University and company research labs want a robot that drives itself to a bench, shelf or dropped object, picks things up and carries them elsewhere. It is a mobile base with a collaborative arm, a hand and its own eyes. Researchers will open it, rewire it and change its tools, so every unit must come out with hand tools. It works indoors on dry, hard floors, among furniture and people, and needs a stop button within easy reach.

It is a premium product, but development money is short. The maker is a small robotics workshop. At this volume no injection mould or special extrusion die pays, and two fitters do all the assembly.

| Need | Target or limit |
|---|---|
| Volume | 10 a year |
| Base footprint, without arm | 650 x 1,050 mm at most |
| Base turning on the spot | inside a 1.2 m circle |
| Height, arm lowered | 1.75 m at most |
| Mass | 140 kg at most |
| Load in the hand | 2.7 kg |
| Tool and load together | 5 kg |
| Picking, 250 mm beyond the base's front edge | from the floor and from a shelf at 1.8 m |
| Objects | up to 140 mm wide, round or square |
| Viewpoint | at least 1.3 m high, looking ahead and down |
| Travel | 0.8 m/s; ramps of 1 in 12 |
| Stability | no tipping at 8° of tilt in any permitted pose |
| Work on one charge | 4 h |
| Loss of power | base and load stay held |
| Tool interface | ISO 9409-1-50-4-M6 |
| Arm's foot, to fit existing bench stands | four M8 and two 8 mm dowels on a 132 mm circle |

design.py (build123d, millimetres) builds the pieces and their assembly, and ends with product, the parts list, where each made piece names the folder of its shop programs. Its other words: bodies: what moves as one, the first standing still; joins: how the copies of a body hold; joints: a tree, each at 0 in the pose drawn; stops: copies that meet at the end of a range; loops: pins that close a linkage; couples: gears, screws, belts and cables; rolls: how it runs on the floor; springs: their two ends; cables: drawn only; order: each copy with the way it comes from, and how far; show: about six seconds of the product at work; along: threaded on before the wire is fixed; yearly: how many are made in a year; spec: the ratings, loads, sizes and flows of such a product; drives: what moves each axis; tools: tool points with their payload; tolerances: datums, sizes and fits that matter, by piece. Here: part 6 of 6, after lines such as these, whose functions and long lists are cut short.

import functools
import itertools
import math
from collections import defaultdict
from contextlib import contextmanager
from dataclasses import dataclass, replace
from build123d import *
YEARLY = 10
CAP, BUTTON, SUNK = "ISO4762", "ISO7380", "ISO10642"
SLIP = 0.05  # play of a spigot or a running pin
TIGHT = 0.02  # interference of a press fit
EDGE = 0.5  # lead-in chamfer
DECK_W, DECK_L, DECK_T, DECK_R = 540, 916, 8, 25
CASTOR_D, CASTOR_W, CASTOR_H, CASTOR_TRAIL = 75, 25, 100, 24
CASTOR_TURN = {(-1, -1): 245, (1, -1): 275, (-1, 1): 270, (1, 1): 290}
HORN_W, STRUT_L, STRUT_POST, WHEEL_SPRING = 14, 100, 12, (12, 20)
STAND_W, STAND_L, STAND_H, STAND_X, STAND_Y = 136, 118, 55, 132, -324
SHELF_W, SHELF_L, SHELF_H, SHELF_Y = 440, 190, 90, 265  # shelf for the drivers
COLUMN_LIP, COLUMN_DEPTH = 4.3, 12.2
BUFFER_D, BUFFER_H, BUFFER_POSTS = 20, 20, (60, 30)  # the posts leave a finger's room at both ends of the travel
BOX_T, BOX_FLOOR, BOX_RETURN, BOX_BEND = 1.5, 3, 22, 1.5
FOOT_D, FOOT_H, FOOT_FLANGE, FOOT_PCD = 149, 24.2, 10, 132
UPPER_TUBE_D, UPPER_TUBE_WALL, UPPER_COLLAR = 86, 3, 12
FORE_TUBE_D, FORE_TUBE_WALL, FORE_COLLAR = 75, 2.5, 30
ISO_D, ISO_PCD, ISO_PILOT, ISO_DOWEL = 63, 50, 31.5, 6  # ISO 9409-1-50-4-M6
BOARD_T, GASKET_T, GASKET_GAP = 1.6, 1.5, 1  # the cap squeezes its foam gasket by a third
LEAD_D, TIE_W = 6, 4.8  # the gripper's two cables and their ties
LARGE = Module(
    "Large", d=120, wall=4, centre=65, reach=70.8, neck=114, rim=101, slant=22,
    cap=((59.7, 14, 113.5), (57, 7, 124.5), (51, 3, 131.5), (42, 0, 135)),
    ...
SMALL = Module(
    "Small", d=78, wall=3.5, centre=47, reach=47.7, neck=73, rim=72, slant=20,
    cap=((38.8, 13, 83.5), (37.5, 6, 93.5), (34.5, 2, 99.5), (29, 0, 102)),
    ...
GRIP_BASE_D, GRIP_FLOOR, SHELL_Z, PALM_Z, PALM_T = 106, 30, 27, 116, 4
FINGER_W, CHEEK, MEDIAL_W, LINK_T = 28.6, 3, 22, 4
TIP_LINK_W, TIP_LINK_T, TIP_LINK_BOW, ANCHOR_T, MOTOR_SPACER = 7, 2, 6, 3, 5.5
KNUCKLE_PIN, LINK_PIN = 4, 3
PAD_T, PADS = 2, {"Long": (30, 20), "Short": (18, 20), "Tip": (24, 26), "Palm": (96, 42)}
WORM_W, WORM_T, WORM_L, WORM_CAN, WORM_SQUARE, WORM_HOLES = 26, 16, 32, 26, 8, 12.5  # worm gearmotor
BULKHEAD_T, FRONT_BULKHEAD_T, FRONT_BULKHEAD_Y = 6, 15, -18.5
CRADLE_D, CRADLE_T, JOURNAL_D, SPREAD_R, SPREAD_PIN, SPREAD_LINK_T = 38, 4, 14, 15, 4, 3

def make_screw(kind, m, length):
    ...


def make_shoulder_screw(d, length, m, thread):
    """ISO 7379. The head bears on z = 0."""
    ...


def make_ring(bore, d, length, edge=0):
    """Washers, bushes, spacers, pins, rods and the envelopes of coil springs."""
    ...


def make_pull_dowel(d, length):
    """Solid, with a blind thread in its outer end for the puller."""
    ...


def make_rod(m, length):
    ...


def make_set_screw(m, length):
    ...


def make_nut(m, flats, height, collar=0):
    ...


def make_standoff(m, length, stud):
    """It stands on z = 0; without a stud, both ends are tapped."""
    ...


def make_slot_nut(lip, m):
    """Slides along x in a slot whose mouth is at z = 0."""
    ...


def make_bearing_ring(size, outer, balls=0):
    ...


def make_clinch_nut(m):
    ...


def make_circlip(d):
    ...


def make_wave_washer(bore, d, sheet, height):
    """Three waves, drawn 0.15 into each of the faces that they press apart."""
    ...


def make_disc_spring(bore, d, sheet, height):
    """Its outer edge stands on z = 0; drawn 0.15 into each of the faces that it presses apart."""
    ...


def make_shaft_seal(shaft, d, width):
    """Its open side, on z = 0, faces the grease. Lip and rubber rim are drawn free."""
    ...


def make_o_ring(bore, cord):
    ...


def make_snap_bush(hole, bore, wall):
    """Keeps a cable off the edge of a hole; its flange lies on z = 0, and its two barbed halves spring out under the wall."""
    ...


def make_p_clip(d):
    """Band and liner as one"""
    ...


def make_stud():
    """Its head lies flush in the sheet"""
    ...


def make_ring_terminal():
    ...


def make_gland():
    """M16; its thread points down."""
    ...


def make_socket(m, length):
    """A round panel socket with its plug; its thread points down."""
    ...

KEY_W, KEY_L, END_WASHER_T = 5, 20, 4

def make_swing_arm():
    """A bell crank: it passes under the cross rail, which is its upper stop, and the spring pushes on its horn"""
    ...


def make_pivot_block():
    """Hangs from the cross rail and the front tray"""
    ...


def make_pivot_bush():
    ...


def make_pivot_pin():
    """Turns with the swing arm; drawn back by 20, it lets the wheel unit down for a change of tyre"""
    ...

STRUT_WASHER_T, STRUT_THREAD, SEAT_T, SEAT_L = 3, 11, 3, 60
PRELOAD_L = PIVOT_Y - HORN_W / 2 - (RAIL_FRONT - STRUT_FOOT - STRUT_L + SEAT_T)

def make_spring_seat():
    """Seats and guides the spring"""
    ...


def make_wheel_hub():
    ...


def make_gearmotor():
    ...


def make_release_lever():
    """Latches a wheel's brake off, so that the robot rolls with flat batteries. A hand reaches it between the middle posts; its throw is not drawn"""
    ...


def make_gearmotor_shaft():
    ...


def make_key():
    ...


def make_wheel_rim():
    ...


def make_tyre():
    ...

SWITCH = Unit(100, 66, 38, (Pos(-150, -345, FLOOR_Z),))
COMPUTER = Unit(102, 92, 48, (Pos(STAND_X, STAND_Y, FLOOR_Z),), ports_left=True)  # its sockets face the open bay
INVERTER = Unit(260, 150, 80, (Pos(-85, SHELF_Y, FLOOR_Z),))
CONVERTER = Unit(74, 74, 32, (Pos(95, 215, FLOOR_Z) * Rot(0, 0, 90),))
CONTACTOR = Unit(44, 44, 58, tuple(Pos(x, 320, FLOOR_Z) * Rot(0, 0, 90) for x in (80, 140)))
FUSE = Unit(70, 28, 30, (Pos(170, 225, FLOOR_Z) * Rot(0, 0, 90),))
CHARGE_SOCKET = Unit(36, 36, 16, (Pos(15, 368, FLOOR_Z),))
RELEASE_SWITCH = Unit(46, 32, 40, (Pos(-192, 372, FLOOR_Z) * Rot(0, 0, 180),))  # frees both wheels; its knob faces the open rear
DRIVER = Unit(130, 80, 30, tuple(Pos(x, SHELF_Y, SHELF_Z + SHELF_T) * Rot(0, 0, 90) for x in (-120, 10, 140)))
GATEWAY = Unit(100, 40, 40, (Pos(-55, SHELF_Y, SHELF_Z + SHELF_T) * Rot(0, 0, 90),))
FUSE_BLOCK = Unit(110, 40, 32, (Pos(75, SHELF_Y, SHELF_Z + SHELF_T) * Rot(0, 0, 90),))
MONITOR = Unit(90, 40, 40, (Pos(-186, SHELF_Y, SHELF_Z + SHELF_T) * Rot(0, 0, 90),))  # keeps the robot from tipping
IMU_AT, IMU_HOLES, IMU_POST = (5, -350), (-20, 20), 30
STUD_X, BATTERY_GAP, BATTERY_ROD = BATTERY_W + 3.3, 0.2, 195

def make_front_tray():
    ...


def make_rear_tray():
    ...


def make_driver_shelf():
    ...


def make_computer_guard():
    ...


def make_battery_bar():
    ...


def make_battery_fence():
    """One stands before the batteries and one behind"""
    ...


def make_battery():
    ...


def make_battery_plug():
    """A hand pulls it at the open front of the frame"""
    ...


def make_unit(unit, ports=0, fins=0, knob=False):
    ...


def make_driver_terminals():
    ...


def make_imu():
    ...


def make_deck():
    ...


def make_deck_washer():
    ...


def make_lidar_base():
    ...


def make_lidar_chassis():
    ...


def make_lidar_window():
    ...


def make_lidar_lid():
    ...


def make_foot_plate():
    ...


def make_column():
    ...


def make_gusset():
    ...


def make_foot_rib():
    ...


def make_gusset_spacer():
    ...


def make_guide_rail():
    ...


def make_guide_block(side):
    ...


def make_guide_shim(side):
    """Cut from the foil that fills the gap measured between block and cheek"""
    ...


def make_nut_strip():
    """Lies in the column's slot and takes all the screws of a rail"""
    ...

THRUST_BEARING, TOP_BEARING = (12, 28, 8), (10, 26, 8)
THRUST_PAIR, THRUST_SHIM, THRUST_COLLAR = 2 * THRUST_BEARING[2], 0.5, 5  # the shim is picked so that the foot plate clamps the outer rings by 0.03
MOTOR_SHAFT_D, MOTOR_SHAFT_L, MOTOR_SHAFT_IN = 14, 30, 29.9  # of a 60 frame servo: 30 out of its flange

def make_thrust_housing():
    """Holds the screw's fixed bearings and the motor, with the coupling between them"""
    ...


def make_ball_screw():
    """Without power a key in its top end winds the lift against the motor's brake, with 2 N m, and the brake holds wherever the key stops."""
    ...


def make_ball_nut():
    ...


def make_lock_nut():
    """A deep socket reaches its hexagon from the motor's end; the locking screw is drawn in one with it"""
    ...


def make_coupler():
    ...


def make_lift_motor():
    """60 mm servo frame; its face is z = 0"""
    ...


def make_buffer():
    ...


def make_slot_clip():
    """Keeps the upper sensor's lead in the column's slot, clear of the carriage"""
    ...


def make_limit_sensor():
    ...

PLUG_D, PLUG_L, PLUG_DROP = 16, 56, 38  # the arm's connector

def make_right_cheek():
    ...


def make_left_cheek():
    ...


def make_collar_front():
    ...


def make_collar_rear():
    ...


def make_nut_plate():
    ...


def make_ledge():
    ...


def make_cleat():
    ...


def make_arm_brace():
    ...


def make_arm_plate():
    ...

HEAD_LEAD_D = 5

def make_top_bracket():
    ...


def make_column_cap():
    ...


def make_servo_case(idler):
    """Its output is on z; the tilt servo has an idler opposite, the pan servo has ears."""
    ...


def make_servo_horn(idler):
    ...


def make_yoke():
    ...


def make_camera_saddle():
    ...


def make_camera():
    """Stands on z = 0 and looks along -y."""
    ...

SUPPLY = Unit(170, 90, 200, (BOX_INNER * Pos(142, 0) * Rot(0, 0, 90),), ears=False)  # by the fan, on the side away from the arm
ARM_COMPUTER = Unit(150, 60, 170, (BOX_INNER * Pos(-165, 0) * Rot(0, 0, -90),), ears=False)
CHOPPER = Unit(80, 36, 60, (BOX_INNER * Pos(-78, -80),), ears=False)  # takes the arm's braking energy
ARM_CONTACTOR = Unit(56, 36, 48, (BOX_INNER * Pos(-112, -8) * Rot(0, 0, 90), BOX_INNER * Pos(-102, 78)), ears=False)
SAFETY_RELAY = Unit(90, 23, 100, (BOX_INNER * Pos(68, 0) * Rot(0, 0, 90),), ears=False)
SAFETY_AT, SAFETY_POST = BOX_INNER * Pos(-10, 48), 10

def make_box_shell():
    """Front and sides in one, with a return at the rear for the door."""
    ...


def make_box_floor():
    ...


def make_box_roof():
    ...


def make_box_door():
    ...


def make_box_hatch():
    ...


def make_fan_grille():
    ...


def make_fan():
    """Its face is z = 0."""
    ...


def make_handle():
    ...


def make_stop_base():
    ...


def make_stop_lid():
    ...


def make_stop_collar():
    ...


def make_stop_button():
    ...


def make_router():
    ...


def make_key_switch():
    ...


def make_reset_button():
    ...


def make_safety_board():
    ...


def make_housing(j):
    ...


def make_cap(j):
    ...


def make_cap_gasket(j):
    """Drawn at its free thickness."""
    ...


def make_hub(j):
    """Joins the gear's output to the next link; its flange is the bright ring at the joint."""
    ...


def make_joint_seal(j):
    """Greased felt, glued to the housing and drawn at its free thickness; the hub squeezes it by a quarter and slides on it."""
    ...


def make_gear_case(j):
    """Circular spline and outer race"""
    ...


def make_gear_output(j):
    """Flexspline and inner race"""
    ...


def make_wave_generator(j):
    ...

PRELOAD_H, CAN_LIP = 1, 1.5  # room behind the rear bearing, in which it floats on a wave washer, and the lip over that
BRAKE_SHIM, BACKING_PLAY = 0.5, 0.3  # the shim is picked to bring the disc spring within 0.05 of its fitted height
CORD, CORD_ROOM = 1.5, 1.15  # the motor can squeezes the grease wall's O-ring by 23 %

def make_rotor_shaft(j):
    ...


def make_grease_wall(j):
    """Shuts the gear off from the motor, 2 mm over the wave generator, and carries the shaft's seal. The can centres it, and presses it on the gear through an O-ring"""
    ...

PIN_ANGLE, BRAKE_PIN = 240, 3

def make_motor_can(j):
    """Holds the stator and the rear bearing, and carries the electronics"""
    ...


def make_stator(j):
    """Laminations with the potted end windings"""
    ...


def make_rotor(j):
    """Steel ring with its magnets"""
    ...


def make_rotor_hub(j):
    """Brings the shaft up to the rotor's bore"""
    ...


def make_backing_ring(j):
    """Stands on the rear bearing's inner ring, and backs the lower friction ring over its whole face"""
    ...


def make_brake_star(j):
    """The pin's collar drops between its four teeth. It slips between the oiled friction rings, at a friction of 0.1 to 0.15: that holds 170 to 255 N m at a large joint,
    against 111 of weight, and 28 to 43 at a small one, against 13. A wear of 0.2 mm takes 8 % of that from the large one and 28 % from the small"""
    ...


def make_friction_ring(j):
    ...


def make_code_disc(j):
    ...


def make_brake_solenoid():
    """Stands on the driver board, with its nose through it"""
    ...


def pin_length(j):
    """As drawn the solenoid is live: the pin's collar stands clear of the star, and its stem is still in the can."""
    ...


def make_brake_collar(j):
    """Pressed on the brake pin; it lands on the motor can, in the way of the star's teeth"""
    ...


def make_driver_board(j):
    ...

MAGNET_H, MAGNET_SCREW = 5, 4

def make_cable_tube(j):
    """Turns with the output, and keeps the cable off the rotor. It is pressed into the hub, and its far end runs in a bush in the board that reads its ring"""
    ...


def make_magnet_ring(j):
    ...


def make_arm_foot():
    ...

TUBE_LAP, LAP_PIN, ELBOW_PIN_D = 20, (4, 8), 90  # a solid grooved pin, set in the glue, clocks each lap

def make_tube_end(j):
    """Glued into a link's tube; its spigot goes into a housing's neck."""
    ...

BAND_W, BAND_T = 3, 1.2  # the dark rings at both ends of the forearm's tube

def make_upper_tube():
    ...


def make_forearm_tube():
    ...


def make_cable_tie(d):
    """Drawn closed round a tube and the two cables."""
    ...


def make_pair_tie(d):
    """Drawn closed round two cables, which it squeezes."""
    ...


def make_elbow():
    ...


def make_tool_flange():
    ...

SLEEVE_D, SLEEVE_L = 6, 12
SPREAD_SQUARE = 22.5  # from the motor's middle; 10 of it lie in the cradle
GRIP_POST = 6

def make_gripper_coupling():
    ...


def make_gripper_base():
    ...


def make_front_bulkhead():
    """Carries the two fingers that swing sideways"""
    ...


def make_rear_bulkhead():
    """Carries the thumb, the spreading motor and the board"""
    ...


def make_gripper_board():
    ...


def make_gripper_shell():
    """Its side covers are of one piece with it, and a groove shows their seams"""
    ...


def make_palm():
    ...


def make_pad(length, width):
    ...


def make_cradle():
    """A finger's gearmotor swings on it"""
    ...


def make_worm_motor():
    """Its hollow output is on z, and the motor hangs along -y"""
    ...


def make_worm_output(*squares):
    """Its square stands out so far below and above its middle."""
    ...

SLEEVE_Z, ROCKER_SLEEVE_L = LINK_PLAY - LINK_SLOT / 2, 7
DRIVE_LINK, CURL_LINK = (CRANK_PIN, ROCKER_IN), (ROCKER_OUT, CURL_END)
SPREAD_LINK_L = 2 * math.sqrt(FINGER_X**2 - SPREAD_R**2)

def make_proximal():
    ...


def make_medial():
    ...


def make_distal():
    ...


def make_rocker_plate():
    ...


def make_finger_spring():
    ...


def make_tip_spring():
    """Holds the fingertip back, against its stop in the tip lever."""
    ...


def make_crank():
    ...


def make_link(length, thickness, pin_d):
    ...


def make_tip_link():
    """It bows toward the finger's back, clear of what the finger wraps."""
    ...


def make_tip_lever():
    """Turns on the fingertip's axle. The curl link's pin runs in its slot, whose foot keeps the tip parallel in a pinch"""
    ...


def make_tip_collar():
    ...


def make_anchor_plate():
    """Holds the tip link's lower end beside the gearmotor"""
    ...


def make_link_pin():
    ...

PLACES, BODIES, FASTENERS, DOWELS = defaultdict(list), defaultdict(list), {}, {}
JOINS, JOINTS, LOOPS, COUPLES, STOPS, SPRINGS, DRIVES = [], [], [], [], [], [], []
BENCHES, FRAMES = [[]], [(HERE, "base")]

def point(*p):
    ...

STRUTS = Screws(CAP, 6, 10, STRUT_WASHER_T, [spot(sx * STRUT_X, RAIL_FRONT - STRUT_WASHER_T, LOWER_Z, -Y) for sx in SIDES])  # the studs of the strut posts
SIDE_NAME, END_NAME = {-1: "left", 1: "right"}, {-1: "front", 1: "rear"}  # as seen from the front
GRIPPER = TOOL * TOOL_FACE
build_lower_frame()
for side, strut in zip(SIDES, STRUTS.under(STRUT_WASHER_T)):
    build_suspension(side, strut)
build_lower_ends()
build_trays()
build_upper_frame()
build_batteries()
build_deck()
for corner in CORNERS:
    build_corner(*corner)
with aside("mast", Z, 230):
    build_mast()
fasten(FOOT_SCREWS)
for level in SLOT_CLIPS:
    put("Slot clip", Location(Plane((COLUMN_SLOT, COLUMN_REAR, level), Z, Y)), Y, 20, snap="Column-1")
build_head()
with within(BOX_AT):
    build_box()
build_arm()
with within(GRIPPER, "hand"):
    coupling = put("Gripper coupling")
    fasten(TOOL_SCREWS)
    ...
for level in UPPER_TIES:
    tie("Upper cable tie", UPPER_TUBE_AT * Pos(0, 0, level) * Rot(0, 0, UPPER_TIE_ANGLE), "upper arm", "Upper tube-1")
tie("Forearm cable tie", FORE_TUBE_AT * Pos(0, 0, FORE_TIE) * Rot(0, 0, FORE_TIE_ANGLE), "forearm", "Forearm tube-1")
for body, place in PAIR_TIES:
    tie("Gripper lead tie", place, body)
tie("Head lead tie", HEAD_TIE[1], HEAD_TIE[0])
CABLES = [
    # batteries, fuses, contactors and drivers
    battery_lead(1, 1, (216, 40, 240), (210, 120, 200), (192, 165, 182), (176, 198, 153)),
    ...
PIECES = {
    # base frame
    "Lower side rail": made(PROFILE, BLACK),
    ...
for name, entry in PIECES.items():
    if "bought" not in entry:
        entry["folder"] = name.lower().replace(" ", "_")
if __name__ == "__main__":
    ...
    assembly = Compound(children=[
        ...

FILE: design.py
        *[place * make_pivot_block() for place in PLACES["Pivot block"]],  # Pivot block
        *[place * make_swing_arm() for place in PLACES["Swing arm"]],  # Swing arm
        *[place * make_pivot_bush() for place in PLACES["Pivot bush"]],  # Pivot bush
        *[place * make_pivot_pin() for place in PLACES["Pivot pin"]],  # Pivot pin
        *[place * make_set_screw(5, 6) for place in PLACES["Set screw M5x6"]],  # Set screw M5x6
        *[place * make_set_screw(3, MAGNET_SCREW) for place in PLACES["Set screw M3x4"]],  # Set screw M3x4
        *[place * make_circlip(10) for place in PLACES["Circlip 10"]],  # Circlip 10
        *[place * make_circlip(14) for place in PLACES["Circlip 14"]],  # Circlip 14
        *[place * make_circlip(24) for place in PLACES["Circlip 24"]],  # Circlip 24
        *[place * make_shoulder_screw(8, STRUT_L, 6, STRUT_THREAD) for place in PLACES["Strut screw"]],  # Strut screw
        *[place * make_ring(6.4, 17, STRUT_WASHER_T) for place in PLACES["Strut washer"]],  # Strut washer
        *[place * make_standoff(6, STRUT_POST, STRUTS.length) for place in PLACES["Strut post"]],  # Strut post
        *[place * make_ring(*WHEEL_SPRING, PRELOAD_L) for place in PLACES["Wheel spring"]],  # Wheel spring
        *[place * make_spring_seat() for place in PLACES["Spring seat"]],  # Spring seat
        *[place * make_gearmotor() for place in PLACES["Wheel gearmotor"]],  # Wheel gearmotor
        *[place * make_gearmotor_shaft() for place in PLACES["Wheel gearmotor shaft"]],  # Wheel gearmotor shaft
        *[place * make_release_lever() for place in PLACES["Brake release lever"]],  # Brake release lever
        *[place * make_key() for place in PLACES["Wheel key"]],  # Wheel key
        *[place * make_wheel_hub() for place in PLACES["Wheel hub"]],  # Wheel hub
        *[place * make_ring(6.4, 24, END_WASHER_T) for place in PLACES["Shaft end washer"]],  # Shaft end washer
        *[place * make_snap_bush(12, 10, BOX_T) for place in PLACES["Snap bush 12"]],  # Snap bush 12
        *[place * make_snap_bush(22, 19, DECK_T) for place in PLACES["Snap bush 22"]],  # Snap bush 22
        *[place * make_snap_bush(36, 33, BOX_FLOOR) for place in PLACES["Snap bush 36"]],  # Snap bush 36
        *[place * make_snap_bush(48, 45, DECK_T) for place in PLACES["Snap bush 48"]],  # Snap bush 48
        *[place * make_wheel_rim() for place in PLACES["Wheel rim"]],  # Wheel rim
        *[place * make_tyre() for place in PLACES["Tyre"]],  # Tyre
        *[place * make_front_tray() for place in PLACES["Front tray"]],  # Front tray
        *[place * make_rear_tray() for place in PLACES["Rear tray"]],  # Rear tray
        *[place * make_driver_shelf() for place in PLACES["Driver shelf"]],  # Driver shelf
        *[place * make_computer_guard() for place in PLACES["Computer guard"]],  # Computer guard
        *[place * make_battery_bar() for place in PLACES["Battery bar"]],  # Battery bar
        *[place * make_battery_fence() for place in PLACES["Battery fence"]],  # Battery fence
        *[place * make_rod(6, BATTERY_ROD) for place in PLACES["Battery rod"]],  # Battery rod
        *[place * make_nut(4, 7, 3.2, 1.8) for place in PLACES["Lock nut M4"]],  # Lock nut M4
        *[place * make_nut(5, 8, 4.7, 1.5) for place in PLACES["Lock nut M5"]],  # Lock nut M5
        *[place * make_nut(6, 10, 5.2, 1.8) for place in PLACES["Lock nut M6"]],  # Lock nut M6
        *[place * make_stud() for place in PLACES["Earth stud"]],  # Earth stud
        *[place * make_ring_terminal() for place in PLACES["Ring terminal"]],  # Ring terminal
        *[place * make_battery() for place in PLACES["Battery"]],  # Battery
        *[place * make_battery_plug() for place in PLACES["Battery plug"]],  # Battery plug
        *[place * make_unit(SWITCH, 5) for place in PLACES["Network switch"]],  # Network switch
        *[place * make_unit(COMPUTER, 4) for place in PLACES["Base computer"]],  # Base computer
        *[place * make_unit(INVERTER, 0, 12) for place in PLACES["Inverter"]],  # Inverter
        *[place * make_unit(CONVERTER, 0, 7) for place in PLACES["Converter"]],  # Converter
        *[place * make_unit(CONTACTOR) for place in PLACES["Contactor"]],  # Contactor
        *[place * make_unit(FUSE, 0, 0, True) for place in PLACES["Main fuse"]],  # Main fuse
        *[place * make_unit(FUSE_BLOCK, 0, 4) for place in PLACES["Fuse block"]],  # Fuse block
        *[place * make_unit(CHARGE_SOCKET, 1) for place in PLACES["Charging socket"]],  # Charging socket
        *[place * make_unit(RELEASE_SWITCH, 0, 0, True) for place in PLACES["Brake release switch"]],  # Brake release switch
        *[place * make_unit(MONITOR) for place in PLACES["Stability monitor"]],  # Stability monitor
        *[place * make_unit(GATEWAY) for place in PLACES["Gateway"]],  # Gateway
        *[place * make_unit(DRIVER, 0, 5) for place in PLACES["Motor driver"]],  # Motor driver
        *[place * make_driver_terminals() for place in PLACES["Motor driver terminals"]],  # Motor driver terminals
        *[place * make_imu() for place in PLACES["Inertial sensor"]],  # Inertial sensor
        *[place * make_standoff(4, STAND_H, 0) for place in PLACES["Guard standoff"]],  # Guard standoff
        *[place * make_standoff(4, SHELF_H, 0) for place in PLACES["Shelf standoff"]],  # Shelf standoff
        *[place * make_standoff(3, IMU_POST, 0) for place in PLACES["Sensor standoff"]],  # Sensor standoff
        *[place * make_deck() for place in PLACES["Deck"]],  # Deck
        *[place * make_deck_washer() for place in PLACES["Deck washer"]],  # Deck washer
        *[place * make_lidar_base() for place in PLACES["Lidar base"]],  # Lidar base
        *[place * make_lidar_chassis() for place in PLACES["Lidar chassis"]],  # Lidar chassis
        *[place * make_lidar_window() for place in PLACES["Lidar window"]],  # Lidar window
        *[place * make_lidar_lid() for place in PLACES["Lidar lid"]],  # Lidar lid
        *[place * make_foot_plate() for place in PLACES["Foot plate"]],  # Foot plate
        *[place * make_column() for place in PLACES["Column"]],  # Column
        *[place * make_gusset() for place in PLACES["Gusset"]],  # Gusset
        *[place * make_foot_rib() for place in PLACES["Foot rib"]],  # Foot rib
        *[place * make_gusset_spacer() for place in PLACES["Gusset spacer"]],  # Gusset spacer
        *[place * make_slot_nut(COLUMN_LIP, 4) for place in PLACES["Column nut M4"]],  # Column nut M4
        *[place * make_slot_nut(COLUMN_LIP, 6) for place in PLACES["Column nut M6"]],  # Column nut M6
        *[place * make_nut_strip() for place in PLACES["Nut strip"]],  # Nut strip
        *[place * make_guide_rail() for place in PLACES["Guide rail"]],  # Guide rail
        *[place * make_guide_block(1) for place in PLACES["Guide block"]],  # Guide block
        *[place * make_guide_block(-1) for place in PLACES["Long guide block"]],  # Long guide block
        *[place * make_guide_shim(1) for place in PLACES["Guide shim"]],  # Guide shim
        *[place * make_guide_shim(-1) for place in PLACES["Long guide shim"]],  # Long guide shim
        *[place * make_slot_clip() for place in PLACES["Slot clip"]],  # Slot clip
        *[place * make_thrust_housing() for place in PLACES["Thrust housing"]],  # Thrust housing
        *[place * make_bearing_ring(THRUST_BEARING, False) for place in PLACES["Bearing 7001 inner ring"]],  # Bearing 7001 inner ring
        *[place * make_bearing_ring(THRUST_BEARING, True) for place in PLACES["Bearing 7001 outer ring"]],  # Bearing 7001 outer ring
        *[place * make_bearing_ring(TOP_BEARING, False, 1) for place in PLACES["Bearing 6000 inner ring"]],  # Bearing 6000 inner ring
        *[place * make_bearing_ring(TOP_BEARING, True, 1) for place in PLACES["Bearing 6000 outer ring"]],  # Bearing 6000 outer ring
        *[place * make_ball_screw() for place in PLACES["Ball screw"]],  # Ball screw
        *[place * make_ball_nut() for place in PLACES["Ball nut"]],  # Ball nut
        *[place * make_lock_nut() for place in PLACES["Bearing lock nut"]],  # Bearing lock nut
        *[place * make_ring(12 + SLIP, 17, THRUST_COLLAR) for place in PLACES["Thrust collar"]],  # Thrust collar
        *[place * make_ring(24, THRUST_BEARING[1] - 2 * SLIP, THRUST_SHIM) for place in PLACES["Thrust shim"]],  # Thrust shim
        *[place * make_coupler() for place in PLACES["Coupler"]],  # Coupler
        *[place * make_lift_motor() for place in PLACES["Lift motor"]],  # Lift motor
        *[place * make_ring(0, MOTOR_SHAFT_D, MOTOR_SHAFT_IN + MOTOR_SHAFT_L, EDGE) for place in PLACES["Lift motor shaft"]],  # Lift motor shaft
        *[place * make_limit_sensor() for place in PLACES["Limit sensor"]],  # Limit sensor
        *[place * make_top_bracket() for place in PLACES["Top bracket"]],  # Top bracket
        *[place * make_column_cap() for place in PLACES["Column cap"]],  # Column cap
        *[place * make_left_cheek() for place in PLACES["Left cheek"]],  # Left cheek
        *[place * make_right_cheek() for place in PLACES["Right cheek"]],  # Right cheek
        *[place * make_collar_front() for place in PLACES["Collar front"]],  # Collar front
        *[place * make_collar_rear() for place in PLACES["Collar rear"]],  # Collar rear
        *[place * make_nut_plate() for place in PLACES["Nut plate"]],  # Nut plate
        *[place * make_ledge() for place in PLACES["Ledge"]],  # Ledge
        *[place * make_arm_brace() for place in PLACES["Arm brace"]],  # Arm brace
        *[place * make_arm_plate() for place in PLACES["Arm plate"]],  # Arm plate
        *[place * make_cleat() for place in PLACES["Cleat"]],  # Cleat
        *[place * make_buffer() for place in PLACES["Buffer"]],  # Buffer
        *[place * make_standoff(6, BUFFER_POSTS[0], 10) for place in PLACES["Buffer post 60"]],  # Buffer post 60
        *[place * make_standoff(6, BUFFER_POSTS[1], 10) for place in PLACES["Buffer post 30"]],  # Buffer post 30
        *[place * make_p_clip(2 * HEAD_LEAD_D) for place in PLACES["P-clip 10"]],  # P-clip 10
        *[place * make_p_clip(2 * LEAD_D) for place in PLACES["P-clip 12"]],  # P-clip 12
        *[place * make_p_clip(PLUG_D) for place in PLACES["P-clip 16"]],  # P-clip 16
        *[place * make_ring(0, PLUG_D, PLUG_L, 2) for place in PLACES["Arm plug"]],  # Arm plug
        *[place * make_servo_case(False) for place in PLACES["Pan servo"]],  # Pan servo
        *[place * make_servo_horn(False) for place in PLACES["Pan horn"]],  # Pan horn
        *[place * make_servo_case(True) for place in PLACES["Tilt servo"]],  # Tilt servo
        *[place * make_servo_horn(True) for place in PLACES["Tilt horn"]],  # Tilt horn
        *[place * make_yoke() for place in PLACES["Yoke"]],  # Yoke
        *[place * make_camera_saddle() for place in PLACES["Camera saddle"]],  # Camera saddle
        *[place * make_camera() for place in PLACES["Depth camera"]],  # Depth camera
        *[place * make_box_shell() for place in PLACES["Box shell"]],  # Box shell
        *[place * make_box_floor() for place in PLACES["Box floor"]],  # Box floor
        *[place * make_box_roof() for place in PLACES["Box roof"]],  # Box roof
        *[place * make_box_door() for place in PLACES["Box door"]],  # Box door
        *[place * make_box_hatch() for place in PLACES["Box hatch"]],  # Box hatch
        *[place * make_fan_grille() for place in PLACES["Fan grille"]],  # Fan grille
        *[place * make_safety_board() for place in PLACES["Safety board"]],  # Safety board
        *[place * make_clinch_nut(4) for place in PLACES["Clinch nut M4"]],  # Clinch nut M4
        *[place * make_clinch_nut(5) for place in PLACES["Clinch nut M5"]],  # Clinch nut M5
        *[place * make_key_switch() for place in PLACES["Key switch"]],  # Key switch
        *[place * make_reset_button() for place in PLACES["Reset button"]],  # Reset button
        *[place * make_gland() for place in PLACES["Cable gland"]],  # Cable gland
        *[place * make_nut(16, 20, 4) for place in PLACES["Panel nut M16"]],  # Panel nut M16
        *[place * make_fan() for place in PLACES["Fan"]],  # Fan
        *[place * make_handle() for place in PLACES["Handle"]],  # Handle
        *[place * make_stop_base() for place in PLACES["Stop base"]],  # Stop base
        *[place * make_stop_lid() for place in PLACES["Stop lid"]],  # Stop lid
        *[place * make_stop_collar() for place in PLACES["Stop collar"]],  # Stop collar
        *[place * make_stop_button() for place in PLACES["Stop button"]],  # Stop button
        *[place * make_router() for place in PLACES["Router"]],  # Router
        *[place * make_unit(SUPPLY, 0, 8) for place in PLACES["Arm supply"]],  # Arm supply
        *[place * make_unit(ARM_COMPUTER, 4) for place in PLACES["Arm computer"]],  # Arm computer
        *[place * make_unit(CHOPPER, 0, 3) for place in PLACES["Brake chopper"]],  # Brake chopper
        *[place * make_unit(ARM_CONTACTOR) for place in PLACES["Arm contactor"]],  # Arm contactor
        *[place * make_unit(SAFETY_RELAY) for place in PLACES["Safety relay"]],  # Safety relay
        *[place * make_standoff(3, SAFETY_POST, 0) for place in PLACES["Safety board standoff"]],  # Safety board standoff
        *[place * make_arm_foot() for place in PLACES["Arm foot"]],  # Arm foot
        *[place * make_upper_tube() for place in PLACES["Upper tube"]],  # Upper tube
        *[place * make_tube_end(LARGE) for place in PLACES["Upper tube end"]],  # Upper tube end
        *[place * make_elbow() for place in PLACES["Elbow"]],  # Elbow
        *[place * make_forearm_tube() for place in PLACES["Forearm tube"]],  # Forearm tube
        *[place * make_tube_end(SMALL) for place in PLACES["Forearm tube end"]],  # Forearm tube end
        *[place * make_tool_flange() for place in PLACES["Tool flange"]],  # Tool flange
        *[place * make_ring(FORE_TUBE_D - TIGHT, FORE_TUBE_D + 2 * BAND_T, BAND_W, 0.3) for place in PLACES["Forearm band"]],  # Forearm band
        *[place * make_pull_dowel(*LARGE.pin) for place in PLACES["Pull dowel 5x14"]],  # Pull dowel 5x14
        *[place * make_pull_dowel(*SMALL.pin) for place in PLACES["Pull dowel 4x10"]],  # Pull dowel 4x10
        *[place * make_ring(0, LAP_PIN[0] + TIGHT, LAP_PIN[1], 0.3) for place in PLACES["Grooved pin 4x8"]],  # Grooved pin 4x8
        *[place * make_cable_tie(UPPER_TUBE_D) for place in PLACES["Upper cable tie"]],  # Upper cable tie
        *[place * make_cable_tie(FORE_TUBE_D) for place in PLACES["Forearm cable tie"]],  # Forearm cable tie
        *[place * make_pair_tie(LEAD_D) for place in PLACES["Gripper lead tie"]],  # Gripper lead tie
        *[place * make_pair_tie(HEAD_LEAD_D) for place in PLACES["Head lead tie"]],  # Head lead tie
        *[place * make_socket(8, 22) for place in PLACES["Socket M8"]],  # Socket M8
        *[place * make_screw(CAP, 3, 8) for place in PLACES["Sealing screw"]],  # Sealing screw
        *[place * make_housing(LARGE) for place in PLACES["Large housing"]],  # Large housing
        *[place * make_housing(SMALL) for place in PLACES["Small housing"]],  # Small housing
        *[place * make_cap(LARGE) for place in PLACES["Large cap"]],  # Large cap
        *[place * make_cap(SMALL) for place in PLACES["Small cap"]],  # Small cap
        *[place * make_cap_gasket(LARGE) for place in PLACES["Large cap gasket"]],  # Large cap gasket
        *[place * make_cap_gasket(SMALL) for place in PLACES["Small cap gasket"]],  # Small cap gasket
        *[place * make_hub(LARGE) for place in PLACES["Large hub"]],  # Large hub
        *[place * make_hub(SMALL) for place in PLACES["Small hub"]],  # Small hub
        *[place * make_joint_seal(LARGE) for place in PLACES["Large joint seal"]],  # Large joint seal
        *[place * make_joint_seal(SMALL) for place in PLACES["Small joint seal"]],  # Small joint seal
        *[place * make_rotor_shaft(LARGE) for place in PLACES["Large rotor shaft"]],  # Large rotor shaft
        *[place * make_rotor_shaft(SMALL) for place in PLACES["Small rotor shaft"]],  # Small rotor shaft
        *[place * make_motor_can(LARGE) for place in PLACES["Large motor can"]],  # Large motor can
        *[place * make_motor_can(SMALL) for place in PLACES["Small motor can"]],  # Small motor can
        *[place * make_brake_star(LARGE) for place in PLACES["Large brake star"]],  # Large brake star
        *[place * make_brake_star(SMALL) for place in PLACES["Small brake star"]],  # Small brake star
        *[place * make_friction_ring(LARGE) for place in PLACES["Large friction ring"]],  # Large friction ring
        *[place * make_friction_ring(SMALL) for place in PLACES["Small friction ring"]],  # Small friction ring
        *[place * make_rotor_hub(LARGE) for place in PLACES["Large rotor hub"]],  # Large rotor hub
        *[place * make_rotor_hub(SMALL) for place in PLACES["Small rotor hub"]],  # Small rotor hub
        *[place * make_disc_spring(LARGE.tail + 0.3, *LARGE.spring) for place in PLACES["Large disc spring"]],  # Large disc spring
        *[place * make_disc_spring(SMALL.tail + 0.3, *SMALL.spring) for place in PLACES["Small disc spring"]],  # Small disc spring
        *[place * make_ring(LARGE.tail + 0.1, LARGE.tail + 6, BRAKE_SHIM) for place in PLACES["Large brake shim"]],  # Large brake shim
        *[place * make_ring(SMALL.tail + 0.1, SMALL.tail + 6, BRAKE_SHIM) for place in PLACES["Small brake shim"]],  # Small brake shim
        *[place * make_backing_ring(LARGE) for place in PLACES["Large backing ring"]],  # Large backing ring
        *[place * make_backing_ring(SMALL) for place in PLACES["Small backing ring"]],  # Small backing ring
        *[place * make_grease_wall(LARGE) for place in PLACES["Large grease wall"]],  # Large grease wall
        *[place * make_grease_wall(SMALL) for place in PLACES["Small grease wall"]],  # Small grease wall
        *[place * make_shaft_seal(*LARGE.seal) for place in PLACES["Large shaft seal"]],  # Large shaft seal
        *[place * make_shaft_seal(*SMALL.seal) for place in PLACES["Small shaft seal"]],  # Small shaft seal
        *[place * make_o_ring(LARGE.gear - 2 * CORD, CORD) for place in PLACES["Large O-ring"]],  # Large O-ring
        *[place * make_o_ring(SMALL.gear - 2 * CORD, CORD) for place in PLACES["Small O-ring"]],  # Small O-ring
        *[place * make_wave_washer(*LARGE.preload, PRELOAD_H) for place in PLACES["Large preload washer"]],  # Large preload washer
        *[place * make_wave_washer(*SMALL.preload, PRELOAD_H) for place in PLACES["Small preload washer"]],  # Small preload washer
        *[place * make_snap_bush(LARGE.lead + 1, LARGE.lead + 0.1, LARGE.can_top - LARGE.end_wall) for place in PLACES["Large lead bush"]],  # Large lead bush
        *[place * make_snap_bush(SMALL.lead + 1, SMALL.lead + 0.1, SMALL.can_top - SMALL.end_wall) for place in PLACES["Small lead bush"]],  # Small lead bush
        *[place * make_cable_tube(LARGE) for place in PLACES["Large cable tube"]],  # Large cable tube
        *[place * make_cable_tube(SMALL) for place in PLACES["Small cable tube"]],  # Small cable tube
        *[place * make_snap_bush(LARGE.tube + 2, LARGE.tube + 2 * SLIP, BOARD_T) for place in PLACES["Large tube bush"]],  # Large tube bush
        *[place * make_snap_bush(SMALL.tube + 2, SMALL.tube + 2 * SLIP, BOARD_T) for place in PLACES["Small tube bush"]],  # Small tube bush
        *[place * make_driver_board(LARGE) for place in PLACES["Large driver board"]],  # Large driver board
        *[place * make_driver_board(SMALL) for place in PLACES["Small driver board"]],  # Small driver board
        *[place * make_gear_case(LARGE) for place in PLACES["Large gear case"]],  # Large gear case
        *[place * make_gear_case(SMALL) for place in PLACES["Small gear case"]],  # Small gear case
        *[place * make_gear_output(LARGE) for place in PLACES["Large flexspline"]],  # Large flexspline
        *[place * make_gear_output(SMALL) for place in PLACES["Small flexspline"]],  # Small flexspline
        *[place * make_wave_generator(LARGE) for place in PLACES["Large wave generator"]],  # Large wave generator
        *[place * make_wave_generator(SMALL) for place in PLACES["Small wave generator"]],  # Small wave generator

        *[place * make_stator(LARGE) for place in PLACES["Large stator"]],  # Large stator
        *[place * make_stator(SMALL) for place in PLACES["Small stator"]],  # Small stator
        *[place * make_rotor(LARGE) for place in PLACES["Large rotor"]],  # Large rotor
        *[place * make_rotor(SMALL) for place in PLACES["Small rotor"]],  # Small rotor
        *[place * make_code_disc(LARGE) for place in PLACES["Large code disc"]],  # Large code disc
        *[place * make_code_disc(SMALL) for place in PLACES["Small code disc"]],  # Small code disc
        *[place * make_magnet_ring(LARGE) for place in PLACES["Large magnet ring"]],  # Large magnet ring
        *[place * make_magnet_ring(SMALL) for place in PLACES["Small magnet ring"]],  # Small magnet ring
        *[place * make_brake_solenoid() for place in PLACES["Large brake solenoid"]],  # Large brake solenoid
        *[place * make_brake_solenoid() for place in PLACES["Small brake solenoid"]],  # Small brake solenoid
        *[place * make_ring(0, BRAKE_PIN, pin_length(LARGE), 0.3) for place in PLACES["Large brake pin"]],  # Large brake pin
        *[place * make_ring(0, BRAKE_PIN, pin_length(SMALL), 0.3) for place in PLACES["Small brake pin"]],  # Small brake pin
        *[place * make_brake_collar(LARGE) for place in PLACES["Large brake collar"]],  # Large brake collar
        *[place * make_brake_collar(SMALL) for place in PLACES["Small brake collar"]],  # Small brake collar
        *[place * make_standoff(3, LARGE.posts[0], 6) for place in PLACES["Large board standoff"]],  # Large board standoff
        *[place * make_standoff(3, SMALL.posts[0], 6) for place in PLACES["Small board standoff"]],  # Small board standoff
        *[place * make_standoff(3, LARGE.posts[1], 6) for place in PLACES["Large cap standoff"]],  # Large cap standoff
        *[place * make_standoff(3, SMALL.posts[1], 6) for place in PLACES["Small cap standoff"]],  # Small cap standoff
        *[place * make_bearing_ring(LARGE.front, False) for place in PLACES["Bearing 6806 inner ring"]],  # Bearing 6806 inner ring
        *[place * make_bearing_ring(LARGE.front, True) for place in PLACES["Bearing 6806 outer ring"]],  # Bearing 6806 outer ring
        *[place * make_bearing_ring(LARGE.rear, False, 1) for place in PLACES["Bearing 6805 inner ring"]],  # Bearing 6805 inner ring
        *[place * make_bearing_ring(LARGE.rear, True, 1) for place in PLACES["Bearing 6805 outer ring"]],  # Bearing 6805 outer ring
        *[place * make_bearing_ring(SMALL.front, False) for place in PLACES["Bearing 6804 inner ring"]],  # Bearing 6804 inner ring
        *[place * make_bearing_ring(SMALL.front, True) for place in PLACES["Bearing 6804 outer ring"]],  # Bearing 6804 outer ring
        *[place * make_bearing_ring(SMALL.rear, False, 0.4) for place in PLACES["Bearing 6802 inner ring"]],  # Bearing 6802 inner ring
        *[place * make_bearing_ring(SMALL.rear, True, 0.4) for place in PLACES["Bearing 6802 outer ring"]],  # Bearing 6802 outer ring
        *[place * make_gripper_coupling() for place in PLACES["Gripper coupling"]],  # Gripper coupling
        *[place * make_gripper_base() for place in PLACES["Gripper base"]],  # Gripper base
        *[place * make_gripper_shell() for place in PLACES["Gripper shell"]],  # Gripper shell
        *[place * make_palm() for place in PLACES["Palm"]],  # Palm
        *[place * make_front_bulkhead() for place in PLACES["Front bulkhead"]],  # Front bulkhead
        *[place * make_rear_bulkhead() for place in PLACES["Rear bulkhead"]],  # Rear bulkhead
        *[place * make_cradle() for place in PLACES["Cradle"]],  # Cradle
        *[place * make_proximal() for place in PLACES["Proximal phalanx"]],  # Proximal phalanx
        *[place * make_medial() for place in PLACES["Medial phalanx"]],  # Medial phalanx
        *[place * make_distal() for place in PLACES["Distal phalanx"]],  # Distal phalanx
        *[place * make_crank() for place in PLACES["Crank"]],  # Crank
        *[place * make_link(math.dist(*DRIVE_LINK), LINK_T, LINK_PIN) for place in PLACES["Drive link"]],  # Drive link
        *[place * make_link(math.dist(*CURL_LINK), LINK_T, LINK_PIN) for place in PLACES["Curl link"]],  # Curl link
        *[place * make_rocker_plate() for place in PLACES["Rocker plate"]],  # Rocker plate
        *[place * make_ring(KNUCKLE_PIN + 0.1, 5, ROCKER_SLEEVE_L) for place in PLACES["Rocker sleeve"]],  # Rocker sleeve
        *[place * make_tip_lever() for place in PLACES["Tip lever"]],  # Tip lever
        *[place * make_tip_collar() for place in PLACES["Tip collar"]],  # Tip collar
        *[place * make_tip_spring() for place in PLACES["Tip spring"]],  # Tip spring
        *[place * make_tip_link() for place in PLACES["Tip link"]],  # Tip link
        *[place * make_anchor_plate() for place in PLACES["Anchor plate"]],  # Anchor plate
        *[place * make_link_pin() for place in PLACES["Link pin"]],  # Link pin
        *[place * make_link(SPREAD_LINK_L, SPREAD_LINK_T, SPREAD_PIN) for place in PLACES["Spread link"]],  # Spread link
        *[place * make_finger_spring() for place in PLACES["Finger spring"]],  # Finger spring
        *[place * make_pad(*PADS["Long"]) for place in PLACES["Long pad"]],  # Long pad
        *[place * make_pad(*PADS["Short"]) for place in PLACES["Short pad"]],  # Short pad
        *[place * make_pad(*PADS["Tip"]) for place in PLACES["Tip pad"]],  # Tip pad
        *[place * make_pad(*PADS["Palm"]) for place in PLACES["Palm pad"]],  # Palm pad
        *[place * make_gripper_board() for place in PLACES["Gripper board"]],  # Gripper board
        *[place * make_worm_motor() for place in PLACES["Worm gearmotor"]],  # Worm gearmotor
        *[place * make_worm_output(MEDIAL_W / 2, MEDIAL_W / 2) for place in PLACES["Worm gearmotor output"]],  # Worm gearmotor output
        *[place * make_worm_output(SPREAD_SQUARE, WORM_T / 2 - 0.3) for place in PLACES["Spread motor output"]],  # Spread motor output
        *[place * make_ring(JOURNAL_D + 0.02, JOURNAL_D + 2, FRONT_BULKHEAD_T) for place in PLACES["Cradle bush"]],  # Cradle bush
        *[place * make_ring(3.2, 6, MOTOR_SPACER) for place in PLACES["Motor spacer"]],  # Motor spacer
        *[place * make_ring(3.2, SLEEVE_D, SLEEVE_L) for place in PLACES["Finger sleeve"]],  # Finger sleeve
        *[place * make_standoff(3, GRIP_POST, 6) for place in PLACES["Gripper board standoff"]],  # Gripper board standoff
        *[place * make_ring(0, 3, 8, 0.2) for place in PLACES["Dowel 3x8"]],  # Dowel 3x8
        *[place * make_ring(0, 3, 10, 0.3) for place in PLACES["Dowel 3x10"]],  # Dowel 3x10
        *[place * make_ring(0, 3, 22, 0.3) for place in PLACES["Dowel 3x22"]],  # Dowel 3x22
        *[place * make_ring(0, 3, 28, 0.3) for place in PLACES["Dowel 3x28"]],  # Dowel 3x28
        *[place * make_ring(0, 3, 30, 0.3) for place in PLACES["Dowel 3x30"]],  # Dowel 3x30
        *[place * make_ring(0, 4, 8, 0.3) for place in PLACES["Dowel 4x8"]],  # Dowel 4x8
        *[place * make_ring(0, 4, 12, 0.4) for place in PLACES["Dowel 4x12"]],  # Dowel 4x12
        *[place * make_ring(0, 4, 28, 0.4) for place in PLACES["Dowel 4x28"]],  # Dowel 4x28
        *[place * make_ring(0, 4, 32, 0.4) for place in PLACES["Dowel 4x32"]],  # Dowel 4x32
        *[place * make_ring(0, 6, 12, 0.6) for place in PLACES["Dowel 6x12"]],  # Dowel 6x12
        *[place * make_ring(0, 8, 20, 0.8) for place in PLACES["Dowel 8x20"]],  # Dowel 8x20
        *[place * make_screw(BUTTON, 3, 5) for place in PLACES["Button screw M3x5"]],  # Button screw M3x5
        *[place * make_screw(BUTTON, 3, 8) for place in PLACES["Button screw M3x8"]],  # Button screw M3x8
        *[place * make_screw(BUTTON, 3, 16) for place in PLACES["Button screw M3x16"]],  # Button screw M3x16
        *[place * make_screw(BUTTON, 4, 6) for place in PLACES["Button screw M4x6"]],  # Button screw M4x6
        *[place * make_screw(BUTTON, 4, 8) for place in PLACES["Button screw M4x8"]],  # Button screw M4x8
        *[place * make_screw(BUTTON, 4, 10) for place in PLACES["Button screw M4x10"]],  # Button screw M4x10
        *[place * make_screw(BUTTON, 4, 12) for place in PLACES["Button screw M4x12"]],  # Button screw M4x12
        *[place * make_screw(BUTTON, 5, 25) for place in PLACES["Button screw M5x25"]],  # Button screw M5x25
        *[place * make_screw(BUTTON, 6, 12) for place in PLACES["Button screw M6x12"]],  # Button screw M6x12
        *[place * make_screw(BUTTON, 6, 14) for place in PLACES["Button screw M6x14"]],  # Button screw M6x14
        *[place * make_screw(BUTTON, 6, 16) for place in PLACES["Button screw M6x16"]],  # Button screw M6x16
        *[place * make_screw(BUTTON, 6, 20) for place in PLACES["Button screw M6x20"]],  # Button screw M6x20
        *[place * make_screw(BUTTON, 6, 22) for place in PLACES["Button screw M6x22"]],  # Button screw M6x22
        *[place * make_screw(CAP, 3, 5) for place in PLACES["Cap screw M3x5"]],  # Cap screw M3x5
        *[place * make_screw(CAP, 3, 6) for place in PLACES["Cap screw M3x6"]],  # Cap screw M3x6
        *[place * make_screw(CAP, 3, 12) for place in PLACES["Cap screw M3x12"]],  # Cap screw M3x12
        *[place * make_screw(CAP, 3, 16) for place in PLACES["Cap screw M3x16"]],  # Cap screw M3x16
        *[place * make_screw(CAP, 4, 14) for place in PLACES["Cap screw M4x14"]],  # Cap screw M4x14
        *[place * make_screw(CAP, 4, 16) for place in PLACES["Cap screw M4x16"]],  # Cap screw M4x16
        *[place * make_screw(CAP, 4, 25) for place in PLACES["Cap screw M4x25"]],  # Cap screw M4x25
        *[place * make_screw(CAP, 5, 8) for place in PLACES["Cap screw M5x8"]],  # Cap screw M5x8
        *[place * make_screw(CAP, 5, 10) for place in PLACES["Cap screw M5x10"]],  # Cap screw M5x10
        *[place * make_screw(CAP, 5, 12) for place in PLACES["Cap screw M5x12"]],  # Cap screw M5x12
        *[place * make_screw(CAP, 5, 16) for place in PLACES["Cap screw M5x16"]],  # Cap screw M5x16
        *[place * make_screw(CAP, 5, 20) for place in PLACES["Cap screw M5x20"]],  # Cap screw M5x20
        *[place * make_screw(CAP, 6, 16) for place in PLACES["Cap screw M6x16"]],  # Cap screw M6x16
        *[place * make_screw(CAP, 6, 20) for place in PLACES["Cap screw M6x20"]],  # Cap screw M6x20
        *[place * make_screw(CAP, 6, 25) for place in PLACES["Cap screw M6x25"]],  # Cap screw M6x25
        *[place * make_screw(CAP, 6, 35) for place in PLACES["Cap screw M6x35"]],  # Cap screw M6x35
        *[place * make_screw(CAP, 6, 40) for place in PLACES["Cap screw M6x40"]],  # Cap screw M6x40
        *[place * make_screw(CAP, 8, 20) for place in PLACES["Cap screw M8x20"]],  # Cap screw M8x20
        *[place * make_screw(CAP, 8, 25) for place in PLACES["Cap screw M8x25"]],  # Cap screw M8x25
        *[place * make_screw(CAP, 8, 30) for place in PLACES["Cap screw M8x30"]],  # Cap screw M8x30
        *[place * make_screw(CAP, 8, 50) for place in PLACES["Cap screw M8x50"]],  # Cap screw M8x50
        *[place * make_screw(SUNK, 3, 8) for place in PLACES["Countersunk screw M3x8"]],  # Countersunk screw M3x8
        *[place * make_screw(SUNK, 3, 10) for place in PLACES["Countersunk screw M3x10"]],  # Countersunk screw M3x10
        *[place * make_screw(SUNK, 3, 14) for place in PLACES["Countersunk screw M3x14"]],  # Countersunk screw M3x14
        *[place * make_screw(SUNK, 3, 16) for place in PLACES["Countersunk screw M3x16"]],  # Countersunk screw M3x16
        *[place * make_screw(SUNK, 4, 14) for place in PLACES["Countersunk screw M4x14"]],  # Countersunk screw M4x14
        *[place * make_screw(SUNK, 4, 16) for place in PLACES["Countersunk screw M4x16"]],  # Countersunk screw M4x16
        *[place * make_screw(SUNK, 4, 25) for place in PLACES["Countersunk screw M4x25"]],  # Countersunk screw M4x25
        *[place * make_screw(SUNK, 4, 40) for place in PLACES["Countersunk screw M4x40"]],  # Countersunk screw M4x40
        *[place * make_screw(SUNK, 5, 12) for place in PLACES["Countersunk screw M5x12"]],  # Countersunk screw M5x12
        *[place * make_screw(SUNK, 5, 16) for place in PLACES["Countersunk screw M5x16"]],  # Countersunk screw M5x16
        *[place * make_screw(SUNK, 5, 20) for place in PLACES["Countersunk screw M5x20"]],  # Countersunk screw M5x20
        *[place * make_screw(SUNK, 6, 20) for place in PLACES["Countersunk screw M6x20"]],  # Countersunk screw M6x20
    ])

DRIVE_UP = 400
ARM_AXES = ("base joint", "shoulder joint", "elbow joint", "wrist 1 joint", "wrist 2 joint", "wrist 3 joint")
AT_PART, AT_BIN = dict(zip(ARM_AXES, (-20, -10, -33, -122, -41, -9))), dict(zip(ARM_AXES, (0, -42, -10, -113, -60, 80)))
TRAILING = {f"{END_NAME[sy]} {SIDE_NAME[sx]} {joint}": angle for (sx, sy), turn in CASTOR_TURN.items()
            for joint, angle in (("swivel", 90 - turn), ("castor", round(math.degrees(2 * DRIVE_UP / CASTOR_D))))}


def grip(angle, wrap=0, curl=0):
    """All three fingers close this far, fold their middle phalanges and curl their tips."""
    return {f"{joint} {letter}": value for letter in "ABC" for joint, value in (("finger", angle), ("wrap", wrap), ("curl", curl))}


product = {
    "name": "Mobile manipulator with lift column",
    "yearly": YEARLY,
    "pieces": PIECES,
    "bodies": dict(BODIES),
    "joins": JOINS,
    "joints": JOINTS,
    "stops": STOPS,
    "loops": LOOPS,
    "couples": COUPLES,
    "springs": SPRINGS,
    "drives": DRIVES,
    # With the payload and the castors turned in, it stands at 16 degrees, and at 12 with the lift up. Stretched right out to the left it would not, so the stability monitor works out
    # the centre of mass from lift and joints, always with the full payload, and allows no pose that stands at less than 10 degrees or has less than 100 N m against tipping;
    # the far wheel's spring takes 58 of those. A level arm then reaches 1040 to the left of the middle with the lift down and 870 with it up, and its full length forward.
    # The monitor lowers the speeds of arm and wheels until swinging and braking take under 40 N m: 60 degrees a second at the edge of that room.
    # On a slope of more than 1.5 degrees it allows travel only with the lift down and the arm folded. Beyond any of these limits it trips the stop.
    "tools": [{"on": "Palm-1", "at": point((GRIPPER * Pos(0, 0, PALM_Z + 40)).position), "payload_kg": 2.7}],  # 5 kg at the flange, less the gripper
    "rolls": {"along": [0, -1, 0], "wheels": [["left wheel", "Tyre-1"], ["right wheel", "Tyre-2"]]},
    "cables": CABLES,
    "tolerances": {"together": [["Large hub", "Arm foot"], ["Large hub", "Large housing"], ["Large hub", "Elbow"], ["Upper tube end", "Large housing"],  # dowel holes are reamed through spigot and socket at assembly
                                ["Forearm tube end", "Small housing"], ["Small hub", "Small housing"], ["Small hub", "Tool flange"]]},
    "order": BENCHES[0],
    "show": [
        {"move": {"roll": DRIVE_UP, **TRAILING, "lift": 300, "head pan": -25, "head tilt": 15}, "seconds": 1.5},
        {"move": {"lift": 420, **AT_PART, "spread": 10}, "seconds": 1.3},
        {"move": {"lift": 250}, "seconds": 0.8},
        {"move": {**grip(24), "spread": 0}, "seconds": 0.5},
        {"move": grip(46, 49, 40), "seconds": 0.5},
        {"move": {"lift": 560, **AT_BIN, "head pan": -50, "head tilt": -5}, "seconds": 1.4},
        {"move": grip(0), "seconds": 1},
    ],
    "spec": {"grams": 110000, "volts": 25.6, "watts": 320, "run_hours": 4,
             "mates": [["Tool flange-1", f"PCD {ISO_PCD}"], ["Arm foot-1", f"PCD {FOOT_PCD}"]]},
}
